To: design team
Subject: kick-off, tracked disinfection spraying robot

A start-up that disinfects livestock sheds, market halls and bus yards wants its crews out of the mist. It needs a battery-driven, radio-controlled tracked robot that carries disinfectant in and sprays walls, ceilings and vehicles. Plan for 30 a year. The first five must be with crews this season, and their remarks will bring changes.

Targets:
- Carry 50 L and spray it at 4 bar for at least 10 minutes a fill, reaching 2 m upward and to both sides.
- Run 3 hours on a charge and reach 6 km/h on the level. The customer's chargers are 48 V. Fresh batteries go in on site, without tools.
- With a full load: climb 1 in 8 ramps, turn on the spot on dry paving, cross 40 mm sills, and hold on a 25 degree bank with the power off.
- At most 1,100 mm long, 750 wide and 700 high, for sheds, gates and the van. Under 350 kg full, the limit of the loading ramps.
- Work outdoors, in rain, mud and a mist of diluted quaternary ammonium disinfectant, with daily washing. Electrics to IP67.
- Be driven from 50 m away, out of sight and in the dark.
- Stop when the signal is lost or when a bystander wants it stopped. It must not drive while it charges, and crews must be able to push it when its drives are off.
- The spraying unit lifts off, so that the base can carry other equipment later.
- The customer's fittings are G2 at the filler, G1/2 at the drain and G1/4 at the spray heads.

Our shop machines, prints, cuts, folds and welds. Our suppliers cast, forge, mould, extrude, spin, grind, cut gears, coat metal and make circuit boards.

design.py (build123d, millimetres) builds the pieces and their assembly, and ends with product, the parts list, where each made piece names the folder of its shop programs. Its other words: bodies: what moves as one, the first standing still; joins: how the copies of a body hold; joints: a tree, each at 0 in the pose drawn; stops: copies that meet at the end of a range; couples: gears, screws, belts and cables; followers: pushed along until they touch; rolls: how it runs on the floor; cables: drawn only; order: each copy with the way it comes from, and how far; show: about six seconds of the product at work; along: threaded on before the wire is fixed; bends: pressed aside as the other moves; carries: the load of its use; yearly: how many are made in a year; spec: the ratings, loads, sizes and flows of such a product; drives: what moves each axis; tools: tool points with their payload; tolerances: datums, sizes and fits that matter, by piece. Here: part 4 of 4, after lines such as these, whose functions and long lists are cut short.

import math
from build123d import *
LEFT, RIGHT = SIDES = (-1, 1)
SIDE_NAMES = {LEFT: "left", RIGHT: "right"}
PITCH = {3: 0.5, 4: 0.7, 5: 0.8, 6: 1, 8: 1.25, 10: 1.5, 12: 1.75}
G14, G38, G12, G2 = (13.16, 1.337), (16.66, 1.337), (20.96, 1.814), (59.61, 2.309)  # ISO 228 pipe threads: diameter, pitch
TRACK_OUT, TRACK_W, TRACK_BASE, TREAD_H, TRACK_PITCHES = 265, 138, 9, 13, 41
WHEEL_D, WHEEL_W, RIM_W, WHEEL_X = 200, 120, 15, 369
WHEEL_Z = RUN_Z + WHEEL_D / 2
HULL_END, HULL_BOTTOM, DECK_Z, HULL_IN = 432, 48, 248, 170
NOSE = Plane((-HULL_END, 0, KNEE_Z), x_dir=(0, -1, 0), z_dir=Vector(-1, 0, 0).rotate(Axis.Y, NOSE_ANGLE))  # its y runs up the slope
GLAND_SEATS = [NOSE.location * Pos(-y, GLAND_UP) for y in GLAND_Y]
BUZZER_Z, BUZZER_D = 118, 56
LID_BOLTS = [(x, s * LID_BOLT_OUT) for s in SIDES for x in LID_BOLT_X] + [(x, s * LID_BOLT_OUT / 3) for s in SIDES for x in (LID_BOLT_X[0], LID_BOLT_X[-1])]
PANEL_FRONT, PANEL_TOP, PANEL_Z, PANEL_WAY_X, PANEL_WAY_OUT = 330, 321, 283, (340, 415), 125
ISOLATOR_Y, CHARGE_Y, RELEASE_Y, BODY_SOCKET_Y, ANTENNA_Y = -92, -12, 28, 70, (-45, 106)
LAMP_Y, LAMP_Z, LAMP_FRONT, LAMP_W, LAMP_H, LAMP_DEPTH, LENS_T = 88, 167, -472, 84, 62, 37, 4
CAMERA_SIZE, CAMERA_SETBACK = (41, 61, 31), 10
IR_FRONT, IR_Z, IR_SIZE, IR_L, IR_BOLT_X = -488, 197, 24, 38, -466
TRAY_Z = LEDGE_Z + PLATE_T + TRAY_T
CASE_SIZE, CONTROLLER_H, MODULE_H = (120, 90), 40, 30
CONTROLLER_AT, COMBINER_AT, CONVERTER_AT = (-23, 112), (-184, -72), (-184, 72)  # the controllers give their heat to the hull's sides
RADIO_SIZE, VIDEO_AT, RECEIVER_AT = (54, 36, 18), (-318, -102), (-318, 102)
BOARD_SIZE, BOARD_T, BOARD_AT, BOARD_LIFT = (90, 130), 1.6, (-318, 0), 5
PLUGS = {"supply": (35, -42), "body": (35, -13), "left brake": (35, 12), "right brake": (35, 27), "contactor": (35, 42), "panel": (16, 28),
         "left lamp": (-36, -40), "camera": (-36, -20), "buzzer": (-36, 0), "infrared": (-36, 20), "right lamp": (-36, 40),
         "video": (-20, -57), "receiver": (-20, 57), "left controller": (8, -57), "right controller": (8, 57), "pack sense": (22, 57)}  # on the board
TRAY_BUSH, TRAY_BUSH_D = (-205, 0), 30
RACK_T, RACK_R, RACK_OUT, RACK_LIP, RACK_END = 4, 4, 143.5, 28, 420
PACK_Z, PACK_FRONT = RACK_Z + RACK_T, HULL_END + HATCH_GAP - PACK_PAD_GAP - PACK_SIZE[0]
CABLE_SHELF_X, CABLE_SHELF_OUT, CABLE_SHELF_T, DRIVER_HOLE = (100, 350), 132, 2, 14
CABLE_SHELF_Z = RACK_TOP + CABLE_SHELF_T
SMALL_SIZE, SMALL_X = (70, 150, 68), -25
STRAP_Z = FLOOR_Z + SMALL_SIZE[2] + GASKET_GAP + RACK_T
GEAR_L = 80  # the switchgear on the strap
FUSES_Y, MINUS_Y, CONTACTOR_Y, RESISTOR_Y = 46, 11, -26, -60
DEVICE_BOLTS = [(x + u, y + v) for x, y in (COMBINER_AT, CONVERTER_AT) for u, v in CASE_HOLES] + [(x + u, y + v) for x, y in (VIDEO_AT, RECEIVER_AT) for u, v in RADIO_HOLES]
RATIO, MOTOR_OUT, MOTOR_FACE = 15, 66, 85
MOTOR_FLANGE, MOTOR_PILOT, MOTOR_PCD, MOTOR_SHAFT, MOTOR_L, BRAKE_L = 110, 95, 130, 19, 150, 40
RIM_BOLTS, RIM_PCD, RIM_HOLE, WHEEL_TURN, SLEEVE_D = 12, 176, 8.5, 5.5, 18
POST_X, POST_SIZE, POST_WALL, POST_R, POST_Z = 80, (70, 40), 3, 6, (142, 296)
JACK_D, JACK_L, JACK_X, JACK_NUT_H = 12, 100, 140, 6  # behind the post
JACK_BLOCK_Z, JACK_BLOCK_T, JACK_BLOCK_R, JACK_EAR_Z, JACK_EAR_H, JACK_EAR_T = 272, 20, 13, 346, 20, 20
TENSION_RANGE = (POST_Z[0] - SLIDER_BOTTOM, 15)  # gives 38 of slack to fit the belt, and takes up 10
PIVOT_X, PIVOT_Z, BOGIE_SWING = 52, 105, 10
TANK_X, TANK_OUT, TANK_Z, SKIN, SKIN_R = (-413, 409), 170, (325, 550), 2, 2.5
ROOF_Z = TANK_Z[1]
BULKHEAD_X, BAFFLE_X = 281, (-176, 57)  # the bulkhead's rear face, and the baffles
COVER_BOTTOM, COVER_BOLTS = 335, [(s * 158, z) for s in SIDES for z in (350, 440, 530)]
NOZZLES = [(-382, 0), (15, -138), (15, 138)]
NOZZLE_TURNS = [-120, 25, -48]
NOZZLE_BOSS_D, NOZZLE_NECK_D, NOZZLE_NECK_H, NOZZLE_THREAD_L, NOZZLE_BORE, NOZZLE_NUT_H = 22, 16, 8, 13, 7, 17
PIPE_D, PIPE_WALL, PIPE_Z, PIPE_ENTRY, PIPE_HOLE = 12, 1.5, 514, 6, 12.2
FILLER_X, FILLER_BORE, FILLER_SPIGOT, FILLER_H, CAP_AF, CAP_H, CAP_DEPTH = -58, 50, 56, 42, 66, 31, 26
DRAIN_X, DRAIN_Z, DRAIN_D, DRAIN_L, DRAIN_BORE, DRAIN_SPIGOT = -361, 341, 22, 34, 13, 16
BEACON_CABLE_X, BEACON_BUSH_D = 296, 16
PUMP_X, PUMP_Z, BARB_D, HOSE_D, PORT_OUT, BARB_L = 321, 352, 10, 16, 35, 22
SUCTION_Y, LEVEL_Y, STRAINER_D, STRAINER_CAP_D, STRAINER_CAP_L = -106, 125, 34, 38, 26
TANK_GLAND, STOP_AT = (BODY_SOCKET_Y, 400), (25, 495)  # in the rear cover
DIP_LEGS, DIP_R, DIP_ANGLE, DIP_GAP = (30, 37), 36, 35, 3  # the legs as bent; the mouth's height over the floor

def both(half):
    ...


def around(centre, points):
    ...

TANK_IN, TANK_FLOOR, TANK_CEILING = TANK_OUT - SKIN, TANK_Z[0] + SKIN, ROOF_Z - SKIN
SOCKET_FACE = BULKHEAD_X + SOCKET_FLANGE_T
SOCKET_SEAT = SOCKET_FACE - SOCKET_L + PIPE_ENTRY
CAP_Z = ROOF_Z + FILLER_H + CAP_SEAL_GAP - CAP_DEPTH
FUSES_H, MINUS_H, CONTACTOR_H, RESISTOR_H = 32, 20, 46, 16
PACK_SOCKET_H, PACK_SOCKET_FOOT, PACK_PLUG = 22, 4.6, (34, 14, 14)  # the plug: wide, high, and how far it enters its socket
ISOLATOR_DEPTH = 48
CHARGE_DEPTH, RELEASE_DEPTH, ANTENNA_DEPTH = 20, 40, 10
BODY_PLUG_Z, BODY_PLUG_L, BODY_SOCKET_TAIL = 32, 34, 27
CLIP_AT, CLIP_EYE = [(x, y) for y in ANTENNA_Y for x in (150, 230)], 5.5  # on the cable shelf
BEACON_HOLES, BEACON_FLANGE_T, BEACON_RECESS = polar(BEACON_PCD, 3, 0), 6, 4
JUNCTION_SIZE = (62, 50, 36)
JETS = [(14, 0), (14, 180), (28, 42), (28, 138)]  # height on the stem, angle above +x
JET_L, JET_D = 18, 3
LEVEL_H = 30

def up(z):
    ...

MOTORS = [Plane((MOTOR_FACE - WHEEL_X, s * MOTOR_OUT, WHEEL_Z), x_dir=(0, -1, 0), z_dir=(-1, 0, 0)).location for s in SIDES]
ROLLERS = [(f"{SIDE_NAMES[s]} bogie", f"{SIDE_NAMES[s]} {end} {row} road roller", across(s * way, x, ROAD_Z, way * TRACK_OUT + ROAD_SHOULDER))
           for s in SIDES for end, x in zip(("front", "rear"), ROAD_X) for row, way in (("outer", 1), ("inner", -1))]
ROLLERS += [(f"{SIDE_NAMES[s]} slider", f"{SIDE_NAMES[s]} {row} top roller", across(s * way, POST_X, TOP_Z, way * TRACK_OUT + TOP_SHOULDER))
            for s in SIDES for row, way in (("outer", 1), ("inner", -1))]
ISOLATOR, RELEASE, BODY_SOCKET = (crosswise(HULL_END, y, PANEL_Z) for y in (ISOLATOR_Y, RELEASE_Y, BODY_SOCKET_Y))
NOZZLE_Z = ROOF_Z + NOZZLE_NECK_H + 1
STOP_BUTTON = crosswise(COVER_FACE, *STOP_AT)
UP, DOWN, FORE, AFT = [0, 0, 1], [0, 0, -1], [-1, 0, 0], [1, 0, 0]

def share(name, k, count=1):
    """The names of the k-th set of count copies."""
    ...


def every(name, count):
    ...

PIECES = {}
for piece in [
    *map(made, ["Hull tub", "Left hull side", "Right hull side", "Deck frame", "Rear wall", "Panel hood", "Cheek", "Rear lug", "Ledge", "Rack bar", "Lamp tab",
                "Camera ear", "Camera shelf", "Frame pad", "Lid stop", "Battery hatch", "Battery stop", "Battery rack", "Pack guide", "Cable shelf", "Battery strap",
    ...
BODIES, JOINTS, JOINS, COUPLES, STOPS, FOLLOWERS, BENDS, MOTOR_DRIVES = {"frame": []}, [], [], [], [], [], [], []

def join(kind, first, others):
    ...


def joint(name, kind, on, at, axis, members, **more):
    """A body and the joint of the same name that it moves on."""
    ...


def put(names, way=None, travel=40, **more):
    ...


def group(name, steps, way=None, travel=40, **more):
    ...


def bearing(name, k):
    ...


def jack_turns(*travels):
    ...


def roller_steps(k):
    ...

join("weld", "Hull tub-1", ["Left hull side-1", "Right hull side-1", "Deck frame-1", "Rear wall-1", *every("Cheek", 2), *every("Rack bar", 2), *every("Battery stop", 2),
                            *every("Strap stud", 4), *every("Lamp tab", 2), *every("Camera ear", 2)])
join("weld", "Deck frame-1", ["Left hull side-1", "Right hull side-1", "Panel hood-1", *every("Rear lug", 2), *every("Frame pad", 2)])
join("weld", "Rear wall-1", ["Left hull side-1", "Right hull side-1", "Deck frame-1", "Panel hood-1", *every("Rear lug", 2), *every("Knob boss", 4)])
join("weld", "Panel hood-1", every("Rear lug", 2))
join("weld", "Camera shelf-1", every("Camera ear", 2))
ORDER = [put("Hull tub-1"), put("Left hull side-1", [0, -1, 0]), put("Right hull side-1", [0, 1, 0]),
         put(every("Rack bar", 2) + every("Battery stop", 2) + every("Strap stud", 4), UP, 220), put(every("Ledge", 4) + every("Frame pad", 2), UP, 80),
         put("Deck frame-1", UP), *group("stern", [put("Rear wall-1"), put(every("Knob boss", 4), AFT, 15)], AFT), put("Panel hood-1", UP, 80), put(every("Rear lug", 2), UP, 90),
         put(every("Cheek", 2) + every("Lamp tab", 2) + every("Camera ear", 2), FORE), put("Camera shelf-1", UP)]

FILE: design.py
for k, side in enumerate(SIDES):
    word, n = SIDE_NAMES[side], k + 1
    out, inward, y = [0, side, 0], [0, -side, 0], side * TRACK_OUT
    key_way = [math.cos(math.radians(WHEEL_TURN)), 0, math.sin(math.radians(WHEEL_TURN))]
    hull_side, track = f"{word.title()} hull side-1", f"Rubber track-{n}"
    road, top = range(4 * k, 4 * k + 4), range(8 + 2 * k, 10 + 2 * k)
    rim = {name: share(name, k, RIM_BOLTS) for name in ("Drive sleeve", "Rim bolt", "Rim washer", "Rim nut")}

    def mine(*names):
        return [f"{name}-{n}" for name in names]

    def on_axle(rollers):
        return [copy for r in rollers for copy in (*share("Roller bearing inner ring", r, 2), f"Roller shim-{r + 1}", f"Roller circlip-{r + 1}")]

    # A positive turn of a wheel drives the robot forward.
    joint(f"{word} drive", "hinge", "frame", (-WHEEL_X, y, WHEEL_Z), [0, -1, 0],
          [*mine("Drive shaft", "Gearbox output", "Drive spacer", "Drive circlip", "Gearbox key", "Hub key", "Wheel hub", "End washer", "End screw, thread lock", "Drive wheel", "Wheel ring"),
           *share("Drive bearing inner ring", k, 2), *share("Wheel screw, thread lock", k, 4), *sum(rim.values(), [])])
    joint(f"{word} rotor", "hinge", "frame", MOTORS[k].position, AFT, mine("Motor rotor", "Gearbox input", "Brake disc"))
    joint(f"{word} idler", "hinge", "frame", (WHEEL_X, y, WHEEL_Z), [0, -1, 0],
          [*mine("Idler", "Idler seal", "Idler cap", "Cap O ring"), *share("Idler bearing outer ring", k, 2), *share("Cap screw, thread lock", k, 3)])
    joint(f"{word} bogie", "hinge", "frame", (PIVOT_X, y, PIVOT_Z), [0, -1, 0],
          [*mine("Outer bogie plate", "Inner bogie plate", "Stop bar", "Pivot pin"), *share("Pivot boss", k, 2), *share("Road axle", k, 2),
           *share("Pin screw, thread lock", k, 2), *on_axle(road)], range=list(both(BOGIE_SWING)), holds_by="load")
    # Set from the side with two 18 mm spanners, in the open between post and idler; the thread is greased.
    jack_at, nut_room = (JACK_X, y, JACK_BLOCK_Z), JACK_EAR_Z - JACK_L - JACK_BLOCK_Z + JACK_NUT_H
    joint(f"{word} jack screw", "screw", "frame", jack_at, UP, mine("Jack screw"), pitch=PITCH[JACK_D],
          range=jack_turns(JACK_BLOCK_Z - JACK_EAR_Z - 7, TENSION_RANGE[1]), after={f"{word} lock nut": jack_turns(-TENSION_RANGE[1] - 1)[0]}, comes_out=True)
    joint(f"{word} lock nut", "screw", f"{word} jack screw", jack_at, UP, mine("Jack lock nut"), pitch=PITCH[JACK_D], range=jack_turns(nut_room, 0))
    joint(f"{word} slider", "slide", "frame", (POST_X, y, POST_Z[1]), UP, [*mine("Slider", "Jack ear", "Top axle"), *on_axle(top)], range=list(TENSION_RANGE))
    STOPS += [{"joint": f"{word} lock nut", "at": at, "between": mine("Jack lock nut", other)} for at, other in zip(jack_turns(nut_room, 0), ("Jack screw", "Jack block"))]
    FOLLOWERS.append({"joint": f"{word} slider", "between": mine("Jack ear", "Jack screw"), "toward": -1})
    STOPS += [{"joint": f"{word} bogie", "at": at, "between": mine("Stop bar", "Pivot lug")} for at in both(BOGIE_SWING)]
    STOPS.append({"joint": f"{word} slider", "at": TENSION_RANGE[0], "between": mine("Slider", "Post foot")})
    COUPLES += [{"follows": f"{word} rotor", "drive": f"{word} drive", "ratio": side * RATIO, "between": mine("Gearbox input", "Gearbox output"), "unit": True},
                {"follows": f"{word} idler", "drive": f"{word} drive", "between": mine("Idler", "Drive wheel"), "belt": track}]
    for r in (*road, *top):
        carrier, name, seat = ROLLERS[r]
        joint(name, "hinge", carrier, seat.position, [0, -1, 0], [f"Roller-{r + 1}", *share("Roller bearing outer ring", r, 2)])
        join("press", f"Roller-{r + 1}", share("Roller bearing outer ring", r, 2))
        axle = f"Road axle-{r // 2 + 1}" if r in road else f"Top axle-{n}"
        join("press", axle, share("Roller bearing inner ring", r, 2))
        join("snap", axle, [f"Roller circlip-{r + 1}"])
        COUPLES.append({"follows": name, "drive": f"{word} drive", "between": [f"Roller-{r + 1}", f"Drive wheel-{n}"], "belt": track})
    BENDS += [[track, plate] for plate in mine("Outer bogie plate", "Inner bogie plate")]
    # 3.2 N m x 15 x 0.9; 179 rpm at the belt's cords is 7 km/h. The controllers are limited to 67 A, 8.9 N m, which is what the gearbox bears;
    # a turn on the spot on dry paving with a full tank takes 94 to 103 N m for some seconds.
    MOTOR_DRIVES.append({"joint": f"{word} drive", "by": mine("Motor stator", "Motor rotor"), "rated": 43, "peak": 120, "speed": 1074, "brake": True})

    join("weld", hull_side, [*share("Ledge", k, 2), f"Frame pad-{n}"])
    join("press", hull_side, share("Frame dowel", k, 2))
    join("press", f"Bearing housing-{n}", [*share("Drive bearing outer ring", k, 2), f"Drive seal-{n}"])
    join("press", f"Drive shaft-{n}", share("Drive bearing inner ring", k, 2))
    join("snap", f"Drive shaft-{n}", mine("Drive circlip"))
    join("press", f"Idler-{n}", [*share("Idler bearing outer ring", k, 2), f"Idler seal-{n}"])
    join("weld", f"Post-{n}", [*share("Frame arm", k, 2), *share("Post plate", k, 3), *mine("Post foot", "Jack block")])
    join("weld", f"Jack block-{n}", share("Post plate", k, 3)[1:])
    join("weld", f"Frame flange-{n}", share("Frame arm", k, 2))
    join("weld", f"Post foot-{n}", mine("Pivot lug"))
    join("press", f"Pivot lug-{n}", share("Pivot bush", k, 2))
    join("weld", f"Slider-{n}", mine("Top axle", "Jack ear"))
    for plate, boss in zip(mine("Outer bogie plate", "Inner bogie plate"), share("Pivot boss", k, 2)):
        join("weld", plate, [boss, *share("Road axle", k, 2), f"Stop bar-{n}"])

    plates, bosses, bushes = share("Post plate", k, 3), share("Pivot boss", k, 2), share("Pivot bush", k, 2)
    ORDER += group(f"{word} gear motor", [
        put(mine("Gearbox case", "Gearbox output", "Gearbox input")), put(mine("Motor stator", "Motor rotor"), AFT, 50), put(share("Motor screw, thread lock", k, 4), AFT, 170),
        put(mine("Brake body", "Brake disc"), AFT, 30), put(share("Brake screw, thread lock", k, 3), AFT, 50)], path=[[0, -side * 12, 0], [0, 0, 6], [345, 0, 0], [0, -side * 20, 0], [0, 0, 220]])
    ORDER += group(f"{word} drive axle", [
        put(mine("Bearing housing")), put(bearing("Drive", 2 * k), inward), put(mine("Drive spacer"), out, 55), put(bearing("Drive", 2 * k + 1), out),
        put(mine("Drive seal"), out, 15), put(mine("Drive shaft"), out, 150), put(mine("Drive circlip"), inward, 75), put(mine("Gearbox key", "Hub key"), key_way, 15),
        put(mine("Housing O ring"), inward, 75)], out, 80)
    ORDER += [put(share("Housing screw, thread lock", k, 6), out, 100), put(mine("Wheel hub"), out), put(mine("End washer"), out, 10), put(mine("End screw, thread lock"), out, 30)]
    ORDER += group(f"{word} wheel", [
        put(mine("Drive wheel")), put(rim["Drive sleeve"], inward, 110), put(mine("Wheel ring"), inward, 20), put(rim["Rim bolt"], inward, 140),
        put(rim["Rim washer"], out, 20), put(rim["Rim nut"], out, 20)], out, 100)
    ORDER += [put(share("Wheel screw, thread lock", k, 4), out, 70)]
    ORDER += group(f"{word} spindle", [put(mine("Idler spindle")), put(mine("Spindle O ring"), inward, 15)], out, 20)
    ORDER += [put(share("Spindle screw, thread lock", k, 4), out, 120)]
    ORDER += group(f"{word} idler drum", [
        put(mine("Idler")), put(bearing("Idler", 2 * k), inward), put(mine("Idler seal"), inward, 15), put(mine("Idler spacer"), out, 100),
        put(bearing("Idler", 2 * k + 1), out, 80)], out, 90)
    ORDER += [put(f"End washer-{n + 2}", out, 55), put(f"End screw, thread lock-{n + 2}", out, 70),
              *group(f"{word} cap", [put(mine("Idler cap")), put(mine("Cap O ring"), inward, 10)], out, 50),
              put(share("Cap screw, thread lock", k, 3), out, 55), put(share("Frame dowel", k, 2), out, 20)]
    ORDER += group(f"{word} track frame", [
        put(mine("Post")), put(mine("Post foot"), DOWN), put(mine("Pivot lug"), DOWN), put(share("Frame arm", k, 2), inward, 110), put(plates[:2], out), put(plates[2], UP, 60),
        put(mine("Jack block"), AFT), put(mine("Frame flange"), inward), put(bushes[0], out, 20), put(bushes[1], inward, 20),
        *group(f"{word} jack", [put(mine("Jack screw")), put(mine("Jack lock nut"), UP, 80)], DOWN, 80),
        *group(f"{word} rocker", [
            put(mine("Inner bogie plate")), put([bosses[1], f"Stop bar-{n}"], out), put(share("Road axle", k, 2), out, 70),
            *group(f"{word} outer plate", [put(mine("Outer bogie plate")), put(bosses[0], inward)], out, 70),
            *[step for r in road for step in roller_steps(r)]], path=[[-25, 0, 0], [0, 0, -100]]),
        put(mine("Pivot pin"), inward, 55), put(share("Pin screw, thread lock", k, 2), inward, 20),
        *group(f"{word} tensioner", [put(mine("Slider")), put(mine("Jack ear"), AFT), put(mine("Top axle"), out, 100),
                                     *[step for r in top for step in roller_steps(r)]], UP, 120)], out, 30)
    ORDER += [put(share("Frame screw, thread lock", k, 4), out, 170)]

joint("isolator", "hinge", "frame", ISOLATOR.position, AFT, ["Isolator knob-1"], range=[0, 90], holds_by=["Isolator body-1", "Isolator knob-1"])
joint("brake release", "hinge", "frame", RELEASE.position, AFT, ["Release switch key-1"], range=[0, 90], holds_by=["Release switch body-1", "Release switch key-1"])
joint("stop button", "slide", "frame", STOP_BUTTON.position, FORE, ["Stop button head-1"], range=[0, 4], holds_by=["Stop button body-1", "Stop button head-1"])
joint("filler cap", "screw", "frame", (FILLER_X, 0, CAP_Z), UP, ["Filler cap-1", "Cap seal-1"], pitch=G2[1], range=[0, 3960], comes_out=True)
joint("drain cap", "screw", "frame", (DRAIN_X, -TANK_OUT, DRAIN_Z), [0, -1, 0], ["Drain cap-1"], pitch=G12[1], range=[0, 3060], comes_out=True)
NOZZLE_NAMES = ["front nozzle", "left nozzle", "right nozzle"]
for k, (name, (x, y)) in enumerate(zip(NOZZLE_NAMES, NOZZLES), 1):
    joint(name, "hinge", "frame", (x, y, NOZZLE_Z + NOZZLE_NUT_H), UP, [f"Nozzle head-{k}"], holds_by=[f"Nozzle base-{k}", f"Nozzle head-{k}"])

join("press", "Electrics tray-1", ["Cable bush-1"])
join("press", "Tank roof-1", ["Beacon bush-1"])
join("weld", "Battery rack-1", ["Pack guide-1", "Cable shelf-1"])
join("glue", "Cable shelf-1", every("Cable clip", len(CLIP_AT)))
join("glue", "Battery strap-1", ["Battery pad-1"])
join("glue", "Battery hatch-1", ["Hatch gasket-1", *every("Pack pad", 2)])
ORDER += [
    *group("rack", [put("Battery rack-1"), put("Pack guide-1", UP, 170), put("Cable shelf-1", UP), put(every("Pack socket", 2), FORE),
                    put(every("Socket screw, thread lock", 4), FORE)], path=[[0, 0, 7], [-150, 0, 0], [0, 0, 200]]),
    put(every("Rack screw, thread lock", 4), UP, 200), put(every("Cable clip", len(CLIP_AT)), UP),
    *[step for k, side in enumerate(SIDES) for step in (put(f"Motor controller-{k + 1}", path=[[0, -side * 70, 0], [0, 0, 200]]),
                                                        put(share("Controller screw, thread lock", k, 4), path=[[0, -side * 50, 0], [0, 0, 200]]))],
    put("Small battery-1", UP, 210),
    *group("switchgear", [put("Battery strap-1"), put("Battery pad-1", DOWN, 80), put(["Fuse box-1", "Minus bar-1", "Contactor-1", "Precharge resistor-1"], UP),
                          put(every("Switchgear screw, thread lock", 8), UP, 60)], UP, 210),
    put(every("Strap nut", 4), UP, 210),
    *group("tray", [put("Electrics tray-1"), put(["Pack combiner-1", "Converter-1", "Video transmitter-1", "Receiver-1", "Cable bush-1", *every("Board spacer", 4)], UP),
                    put(every("Device screw, thread lock", len(DEVICE_BOLTS)), UP, 50), put("Control board-1", UP), put(every("Board screw, thread lock", 4), UP)], UP, 80),
    put(every("Tray screw, thread lock", 4), UP, 80),
    put(["Isolator body-1", "Isolator knob-1"], AFT, 60), put(every("Isolator screw, thread lock", 4), AFT), put("Charge socket-1", AFT),
    put(["Release switch body-1", "Release switch key-1"], AFT, 50), put(["Body socket-1", "Body plug-1"], AFT), put(every("Antenna", 2), AFT),
    put("Membrane vent-1", [0, 1, 0], 170), put(every("Nose gland", 4), list(NOSE.z_dir), 30), put(["Buzzer-1", "Infrared lamp-1"], FORE, 50),
    put("Infrared screw, thread lock-1", [0, -1, 0], 15), put("Infrared screw, thread lock-2", [0, 1, 0], 15),
    *group("camera", [put("Camera hood-1"), put(["Camera body-1", "Camera window-1"], AFT, 60)], UP), put(every("Camera screw, thread lock", 2), DOWN, 25),
    *[put([f"Lamp body-{n}", f"Lamp lens-{n}"], FORE, 50) for n in (1, 2)], put(every("Lamp screw, thread lock", 4), DOWN, 20),
    *[put(name, path=[[0, 0, 12], [18, 0, 0], [0, 0, 170]]) for name in ("Lid stop-1", "Lid gasket-1", "Lid-1")],
    put(every("Lid screw, thread lock", len(LID_BOLTS)), UP),
    put(every("Traction battery", 2), AFT, 380),
    *group("hatch", [put("Battery hatch-1"), put(["Hatch gasket-1", *every("Pack pad", 2)], FORE)], AFT), put(every("Star knob", 4), AFT),
    # The belts are endless: each is laid on with its slider down and its drive wheel taken off the hub, and then tensioned
    put(every("Rubber track", 2), in_place="wound"),
]

# The tank is TIG welded; its seams are dressed, and its skin and cut edges brushed; then it is pickled and passivated.
join("weld", "Tank tub-1", ["Tank roof-1", "Tank front-1", "Bulkhead-1", "Rear frame-1", "Drain nipple-1", *every("Baffle", 2), *every("Tank rail", 2)])
join("weld", "Tank roof-1", ["Tank front-1", "Bulkhead-1", "Rear frame-1", "Filler neck-1", *every("Nozzle boss", 3), *every("Beacon stud", 3)])
join("weld", "Bulkhead-1", [*every("Bulkhead socket", 3), *every("Pump stud", 4), *every("Junction stud", 2)])
NOZZLE_PIPES = ["Front pipe-1", *every("Branch pipe", 2)]
join("weld", "Pipe cross-1", ["Feed pipe-1", *NOZZLE_PIPES])
JOINS += [[pipe, end, "weld"] for pipe, end in zip([*NOZZLE_PIPES, "Dip pipe-1", "Feed pipe-1"], [*every("Nozzle boss", 3), *every("Bulkhead socket", 2)])]
for k, (hose, fitting) in enumerate((("Suction hose-1", "Strainer-1"), ("Pressure hose-1", "Check valve-1"))):
    join("press", hose, [fitting, "Pump-1"])
    join("clamp", hose, share("Hose clamp", k, 2))
PIPE_WAYS = [FORE, [0, -1, 0], [0, 1, 0]]
ORDER += group("tank", [
    put("Tank tub-1"), put("Tank front-1", FORE), put(every("Baffle", 2), UP, 230), put("Drain nipple-1", [0, -1, 0]), put(every("Tank rail", 2), DOWN),
    *group("pipework", [
        put("Pipe cross-1"), put("Feed pipe-1", AFT), *[put(pipe, way) for pipe, way in zip(NOZZLE_PIPES, PIPE_WAYS)],
        *[put(boss, way) for boss, way in zip(every("Nozzle boss", 3), PIPE_WAYS)],
        *group("pump wall", [put("Bulkhead-1"), put([*every("Bulkhead socket", 3), *every("Pump stud", 4), *every("Junction stud", 2)], AFT),
                             put("Dip pipe-1", FORE)], AFT)], UP, 240),
    put("Tank roof-1", UP), put(["Filler neck-1", *every("Beacon stud", 3)], UP), put("Rear frame-1", AFT),
    *group("pump line", [put("Suction hose-1"), put("Hose clamp-1", [0, -1, 0], 20), put("Hose clamp-2", [0, 1, 0], 20), put("Pump-1", [0, 1, 0], 30),
                         put("Strainer-1", [0, -1, 0], 30)], AFT, 150),
    put(every("Pump nut", 4), AFT, 130), put("Junction box-1", AFT, 140), put(every("Junction nut", 2), AFT, 140),
    put("Check valve-1", path=[[12, 0, 0], [0, 40, 0], [0, 0, -2], [130, 0, 0]]), put("Level sensor-1", AFT, 170),
    *group("pressure line", [put("Pressure hose-1"), put(share("Hose clamp", 1, 2), [0, -1, 0], 20)], path=[[0, 24, 0], [0, 0, 4], [110, 0, 0]]),
    *group("cover", [put("Rear cover-1"), put(["Stop button body-1", "Stop button head-1"], AFT, 50), put("Stop button nut-1", FORE, 50),
                     put("Tank gland-1", AFT), put("Gland nut-1", FORE)], AFT, 60),
    put(every("Cover screw, thread lock", len(COVER_BOLTS)), AFT),
    put("Beacon bush-1", UP), put(["Beacon base-1", "Beacon lens-1", "Beacon top-1"], UP), put(every("Beacon nut", 3), UP, 50),
    *[put([f"Nozzle base-{n}", f"Nozzle head-{n}"], UP) for n in (1, 2, 3)],
    *group("cap", [put("Filler cap-1"), put("Cap seal-1", DOWN)], UP), put("Drain cap-1", [0, -1, 0])], UP, 200)
for k, side in enumerate(SIDES):
    ORDER += [*[put(pair, way, 80) for *pair, way in zip(share("Rail shim", k, 2), share("Rail nut", k, 2), (FORE, AFT))],
              put(share("Rail washer", k, 2), [0, side, 0], 10), put(share("Rail bolt", k, 2), [0, side, 0], 30)]


def lead(d, corners, finish="black rubber"):
    """A cable along corners, each of them rounded to three diameters."""
    points = [Vector(c) for c in corners]
    ways = [(b - a).normalized() for a, b in zip(points, points[1:])]
    through, radius = [(points[0], ways[0])], 3 * d + 0.1
    for corner, a, b in zip(points[1:], ways, ways[1:]):
        half = math.tan(math.radians(a.get_angle(b) / 2))
        middle = (b - a).normalized() * radius * (math.hypot(1, half) - 1)
        through += [(corner - a * radius * half, a), (corner + middle, (a + b).normalized()), (corner + b * radius * half, b)]
    through.append((points[-1], ways[-1]))
    kept = [this for this, after in zip(through, through[1:]) if this is through[0] or (after[0] - this[0]).length > 1] + through[-1:]
    return {"d": d, "finish": finish, "through": [["frame", [round(v, 3) for v in point], [round(v, 4) for v in way]] for point, way in kept]}


def from_board(plug, z, aside=(0, 0)):
    """Straight up through a mated plug of the control board, and so much further that the bend begins above it."""
    x, y = around(BOARD_AT, around(PLUGS[plug], [aside]))[0]
    return [(x, y, TRAY_Z + BOARD_LIFT + BOARD_T), (x, y, z)]


def from_panel(depth, y, d, above=0):
    """From the back of a fitting of the switch panel, down through the deck and forward along the cable shelf."""
    z, lane = PANEL_Z + above, CABLE_SHELF_Z + d / 2 + 0.25
    return [(HULL_END - depth, y, z), (PANEL_DROP, y, z), (PANEL_DROP, y, lane), (CABLE_SHELF_X[0], y, lane)]


def through_bush(z, x, y, low):
    return [(TRAY_BUSH[0] + x, y, z), (TRAY_BUSH[0] + x, y, low)]


def through_gland(k, out):
    return [(GLAND_SEATS[k] * up(z)).position for z in (-26, out)]


def drop(x, y, z, end):
    return [(x, y, z), (x, y, end)]


def rise(x, y, start, z):
    return [(x, y, start), (x, y, z)]


# Electrics
#   48 V, 95 Ah, 48 A rated and 135 A peak: two packs (10 mm2) > combiner > isolator > contactor, bridged by the precharge resistor > fuse box (all 16 mm2)
#     > a 40 A fuse and 10 mm2 to each controller; back by the minus bar. The combiner joins a pack only when it is within 1 V of the other;
#     until then the fuller one works alone, so no current runs from pack to pack. Its switches take their minus from the bar by a lead of 1 mm2.
#   12 V, 13 A: isolator > 7.5 A fuse > converter, which holds the small battery (21 Ah) at 12.6 V > 20 A fuse > the isolator's second pole > control board;
#     back by the minus bar. 2.5 mm2. With lamps and pump always on, that is 150 W of the 1100, and the packs' 4560 Wh last over 3 hours.
#     The board has a self-resetting fuse each for pump (11 A), stop loop and beacon (5 A), lamps and buzzer (5 A), video (1.1 A) and regulator (0.5 A).
#   5 V, 0.1 A: the board's regulator > processor, receiver and level sensor.
#   Motors: three phases of 6 mm2 from their controllers, and one lead for Hall sensors and thermistor. The board sends each controller its speed as pulses,
#     and reads its status and speed, and the 48 V behind the contactor: it lifts the brakes only while all three are good.
#   Stop loop: 12 V > body cable > stop button > panel cable > charge socket's contact > release switch > contactor coil and brakes.
#     So nothing drives while the charger is plugged in. The stop button's second contact cuts the pump.
#   Body cable: two cores of 1.5 mm2 for the pump, and six of 0.5 mm2 for stop loop, beacon and level sensor.
#   Release switch: it opens the stop loop and puts the brakes straight across 12 V, past processor and MOSFET, so that the robot can be pushed.
#   Contactor coil, brakes, pump, lamps, infrared lamp, beacon, buzzer: each has a low-side MOSFET on the board, and each coil a diode.
#   The board's plugs are keyed, and two are alike only if their pins are: no lead fits a plug that would harm it.
#   Camera > board > video transmitter > left antenna. Right antenna > receiver > board. Charge socket > combiner > each pack; back by the minus bar.
RED, MAIN, POWER, SMALL, THIN, COAX = "red rubber", 8.5, 7, 4.5, 4, 2.8
BODY_CORES = {-1.5: 2.4, -0.5: 1.6, 0.5: 1.6, 1.5: 1.6}  # each pair's place in the board's plug, and its diameter; the pump's is the first
FUSES_TOP, MINUS_TOP, CONTACTOR_TOP, RESISTOR_TOP = (STRAP_Z + h for h in (FUSES_H, MINUS_H, CONTACTOR_H, RESISTOR_H))
GEAR_FRONT, GEAR_BACK = (SMALL_X + x for x in both(GEAR_L / 2))

MODULE_BACK, CONTROLLER_TOP, CONTROLLER_IN = COMBINER_AT[0] + CASE_SIZE[0] / 2, CONTROLLER_AT[1] + CASE_SIZE[1] / 2, HULL_IN - CONTROLLER_H
SOCKET_BACK, MOTOR_BACK, PANEL_DROP = PACK_FRONT - RACK_T - PACK_SOCKET_H, MOTOR_FACE - WHEEL_X + MOTOR_L, 358
RADIO_TOP, BATTERY_BACK, JUNCTION_BACK = TRAY_Z + RADIO_SIZE[2], SMALL_X + SMALL_SIZE[0] / 2, BULKHEAD_X + JUNCTION_SIZE[2]
PLUG_X, CLIP_Z, SHEATH_END = HULL_END + BODY_PLUG_Z, CABLE_SHELF_Z + CLIP_EYE, Vector(-235, -14, 242)
CABLES = [
    lead(POWER, [(SOCKET_BACK, -84, 190), (10, -84, 190), (-70, -84, 214), (MODULE_BACK, -84, 214)], RED),
    lead(POWER, [(SOCKET_BACK, 58, 190), (15, 58, 190), (-15, 20, 217), (-90, -66, 214), (MODULE_BACK, -66, 214)], RED),
    lead(POWER, [(SOCKET_BACK, -58, 183), (25, -58, 183), *drop(8, MINUS_Y, 183, MINUS_TOP)]),
    lead(POWER, [(SOCKET_BACK, 82, 181), (-10, 82, 181), *drop(-10, MINUS_Y, 181, MINUS_TOP)]),
    lead(MAIN, [*from_panel(ISOLATOR_DEPTH, ISOLATOR_Y - 12, MAIN), (-20, -102, 214), (MODULE_BACK, -102, 214)], RED),
    lead(MAIN, [*from_panel(ISOLATOR_DEPTH, ISOLATOR_Y + 12, MAIN), *drop(-3, -38, 226, CONTACTOR_TOP)], RED),
    lead(MAIN, [*rise(-45, -16, CONTACTOR_TOP, 200), *drop(-45, 38, 200, FUSES_TOP)], RED),
    lead(POWER, [(GEAR_FRONT, FUSES_Y, 149), (-87, FUSES_Y, 149), (-87, -85, 149), (-74, -112, 149), (-74, -CONTROLLER_IN, 149)], RED),
    lead(POWER, [(-20, FUSES_Y + 22, 146), (-20, CONTROLLER_IN, 146)], RED),
    *[lead(POWER, [*rise(x, MINUS_Y, MINUS_TOP, 183), *drop(x, side * 142, 183, CONTROLLER_TOP)]) for side, x in zip(SIDES, (-58, -33))],
    *[lead(3, [*rise(x, RESISTOR_Y - 2, RESISTOR_TOP, 160), (x, CONTACTOR_Y - 23, 160)], RED) for x in (-45, 0)],
    lead(SMALL, [*from_panel(CHARGE_DEPTH, CHARGE_Y - 4, SMALL), (-40, -30, 229), (-80, -38, 229), (-104, -38, 214), (MODULE_BACK, -38, 214)], RED),
    lead(SMALL, [*from_panel(CHARGE_DEPTH, CHARGE_Y + 4, SMALL), *drop(-1, 4, 228, MINUS_TOP)]),
    lead(3, [(HULL_END - CHARGE_DEPTH, CHARGE_Y, PANEL_Z + 7), (376, CHARGE_Y, PANEL_Z + 7), (376, RELEASE_Y - 6, PANEL_Z + 6), (HULL_END - RELEASE_DEPTH, RELEASE_Y - 6, PANEL_Z + 6)]),
    lead(POWER, [*from_board("panel", 242), (-240, RELEASE_Y, 242), (-160, RELEASE_Y, 232), *from_panel(RELEASE_DEPTH, RELEASE_Y, POWER)[::-1]]),
    lead(THIN, [*rise(-21, -10, CONTACTOR_TOP, 190), *drop(-21, 30, 190, FUSES_TOP)], RED),
    *[lead(THIN, [(MODULE_BACK, y, 212), *drop(x, y, 212, FUSES_TOP)], RED) for x, y in ((-58, 52), (-44, 62))],
    lead(THIN, [(MODULE_BACK, 36, 212), (-98, 36, 212), (-98, 17, 139), (GEAR_FRONT, 17, 139)]),
    lead(3, [(MODULE_BACK, -52, 204), (-98, -52, 204), (-98, MINUS_Y, 172), (-98, MINUS_Y, 139), (GEAR_FRONT, MINUS_Y, 139)]),
    *[lead(SMALL, [(BATTERY_BACK, y, 100), (42, y, 100), (42, y, 139), (GEAR_BACK, y, 139)], finish) for y, finish in ((FUSES_Y, RED), (MINUS_Y, "black rubber"))],
    lead(THIN, [*from_panel(ISOLATOR_DEPTH, ISOLATOR_Y + 3, THIN, 14)[:3], (135, ISOLATOR_Y + 3, 228), (95, ISOLATOR_Y + 3, 245), *drop(-21, 60, 245, FUSES_TOP)], RED),
    lead(THIN, [*from_board("supply", 243, (0, 3.6)), (-255, -39, 246), (-190, ISOLATOR_Y - 3, 236), *from_panel(ISOLATOR_DEPTH, ISOLATOR_Y - 3, THIN, 14)[::-1]], RED),
    lead(THIN, [*from_board("supply", 243, (0, -3.6)), (-250, -48, 236), *through_bush(231, -3, -9, 139), (-100, 5, 139), (GEAR_FRONT, 5, 139)]),
    lead(SMALL, [*from_board("contactor", 235), (-250, 20, 233), *through_bush(233, 8, 3, 146), (-120, -3, 146), (-100, -16, 139), (GEAR_FRONT, -16, 139)]),
    lead(SMALL, [*from_board("left brake", 235), *through_bush(229, -9, 0, WHEEL_Z), (-140, 0, WHEEL_Z), (-118, -8, WHEEL_Z), (-118, 41 - MOTOR_OUT, WHEEL_Z)]),
    lead(SMALL, [*from_board("right brake", 237), (-255, 12, 228), *through_bush(224, -2, 9, 172), (-118, 18, 172), (-118, 37, WHEEL_Z + 29)]),
    lead(3, [*from_board("pack sense", 232), *drop(-57, 43, 232, FUSES_TOP)]),
    *[lead(d, [*from_board("body", 235 + row, (-row * 2.75, pole * 4.2)), SHEATH_END + Vector(0, pole * 1.8, row * 1.4)])
      for row in SIDES for pole, d in BODY_CORES.items()],  # the body cable's eight cores
    lead(8, [SHEATH_END, (-130, SHEATH_END.Y, 244), (-95, BODY_SOCKET_Y + 4, 244), (20, BODY_SOCKET_Y + 4, 234), *from_panel(BODY_SOCKET_TAIL, BODY_SOCKET_Y, 8)[::-1]]),
    lead(8, [*rise(PLUG_X, BODY_SOCKET_Y, PANEL_Z + BODY_PLUG_L, TANK_GLAND[1]), (374, *TANK_GLAND), (374, -100, 452), (JUNCTION_BACK, -100, 452)]),
    lead(6, [(308, -80, 465), (315, -28.4, 465)]),  # pump
    lead(THIN, [(305, -92, 486), (305, -92, 532), *drop(BEACON_CABLE_X, 0, 532, ROOF_Z + BEACON_RECESS)]),
    lead(6, [(JUNCTION_BACK, -115, 472), (382, -115, 472), (382, -65, STOP_AT[1]), (382, STOP_AT[0] - 10, STOP_AT[1])]),
    lead(THIN, [(SOCKET_FACE + LEVEL_H, LEVEL_Y, PUMP_Z), (360, LEVEL_Y, PUMP_Z), (360, -86, 434), (JUNCTION_BACK, -86, 434)]),
    lead(3.5, [*from_board("camera", 228), *through_gland(1, 42), (-474, -82, 254), (-440, -88, 261), (-440, -CAMERA_SIZE[1] / 2, 261)]),
    lead(3.5, [*from_board("infrared", 228), *through_gland(2, 36), (-476, 48, 232), (-456, 33, 168), *drop(-456, 0, 168, IR_Z - IR_SIZE / 2)]),
    lead(3.5, [*from_board("buzzer", 226), *drop(-400, 0, 226, BUZZER_Z), (9 - HULL_END, 0, BUZZER_Z)]),
]
for side, gland, radio, (radio_x, radio_y), antenna in zip(SIDES, (0, 3), ("video", "receiver"), (VIDEO_AT, RECEIVER_AT), ANTENNA_Y):
    word, motor_y = SIDE_NAMES[side], side * (MOTOR_OUT + 45)
    for z, d, finish in ((13.5, 5.5, "yellow rubber"), (4.5, 5.5, "green rubber"), (-4.5, 5.5, "blue rubber"), (-13.5, SMALL, "black rubber")):
        CABLES.append(lead(d, [(MOTOR_BACK, motor_y, WHEEL_Z + z), (-70, motor_y, WHEEL_Z + z), (-70, side * CONTROLLER_IN, WHEEL_Z + z)], finish))
    link = from_board(radio, 230)
    CABLES += [
        lead(THIN, [*from_board(f"{word} controller", 228), (-255, side * 132, 224), *drop(-75, side * 142, 224, CONTROLLER_TOP)]),
        lead(THIN, [*link, *drop(link[0][0], radio_y, 230, RADIO_TOP)]),
        lead(SMALL, [*from_board(f"{word} lamp", 242), *through_gland(gland, 39), (-476, side * LAMP_Y, 226), (-450, side * LAMP_Y + 5, LAMP_Z + LAMP_H / 2)]),
        lead(COAX, [(radio_x + RADIO_SIZE[0] / 2, radio_y + side * 8, 208), (-278, radio_y + side * 8, 208), (-256, radio_y, 242), (-30, antenna, 239), (85, antenna, 239),
                    (120, antenna, CLIP_Z), (PANEL_DROP, antenna, CLIP_Z), *from_panel(ANTENNA_DEPTH, antenna, COAX)[1::-1]]),
    ]

DIP_MOUTH, FEED_MOUTH = Vector(SOCKET_SEAT - DIP_LEGS[0], SUCTION_Y, PUMP_Z), Vector(SOCKET_SEAT - PIPE_ENTRY, 0, PIPE_Z)
JET_MOUTHS = [Pos(x, y, NOZZLE_Z + NOZZLE_NUT_H + JETS[0][0]) * Rot(0, 0, turn) * Pos(JET_L - 2, 0) for (x, y), turn in zip(NOZZLES, NOZZLE_TURNS)]
PASSAGES = [(DIP_MOUTH, FEED_MOUTH, 6), *[(FEED_MOUTH, jet.position, 1.5) for jet in JET_MOUTHS]]  # inlet, outlet, clear bore

product = {
    "name": "Tracked disinfection spraying robot",
    "yearly": 30,
    "pieces": PIECES,
    "bodies": BODIES,
    "joins": JOINS,
    "joints": JOINTS,
    "stops": STOPS,
    "couples": COUPLES,
    "followers": FOLLOWERS,
    "bends": BENDS,
    "drives": MOTOR_DRIVES,
    "rolls": {"along": FORE, "wheels": [[f"{SIDE_NAMES[side]} drive", f"Drive wheel-{n}"] for n, side in enumerate(SIDES, 1)]},
    "tools": [{"on": "Tank tub-1", "at": [(TANK_X[0] + BULKHEAD_X) / 2, 0, TANK_FLOOR], "payload_kg": 50}],
    "cables": CABLES,
    "order": ORDER,
    "show": [
        {"move": dict(zip(NOZZLE_NAMES, (200, -180, 180))), "seconds": 1.5},
        {"light": True, "seconds": 0.5},
        {"move": {"roll": 700}, "seconds": 2.5},
        {"move": {"roll": 200}, "seconds": 1.5},
    ],
    "carries": [{"on": ["Tank tub-1"], "newtons": 500}],
    # The watts are the mean draw at full speed with a full tank; the two motors are rated 2000 together
    "spec": {"size": [978, 680, 630], "grams": 240000, "volts": 48, "watts": 1100, "ip": 67, "run_hours": 3, "use": "vehicle, outdoor, wet",
             "flows": [{"of": "water", "bar": 4, "in": list(inlet), "out": list(outlet), "bore": bore} for inlet, outlet, bore in PASSAGES],
             "loads": [{"in": "Feed pipe-1", "bar": 8}],
             "mates": [["Filler neck-1", "G2"], ["Drain nipple-1", "G1/2"], *[[boss, "G1/4"] for boss in every("Nozzle boss", 3)]]},
    "tolerances": {"together": [[f"{word.title()} hull side", "Frame flange"] for word in SIDE_NAMES.values()]},
}
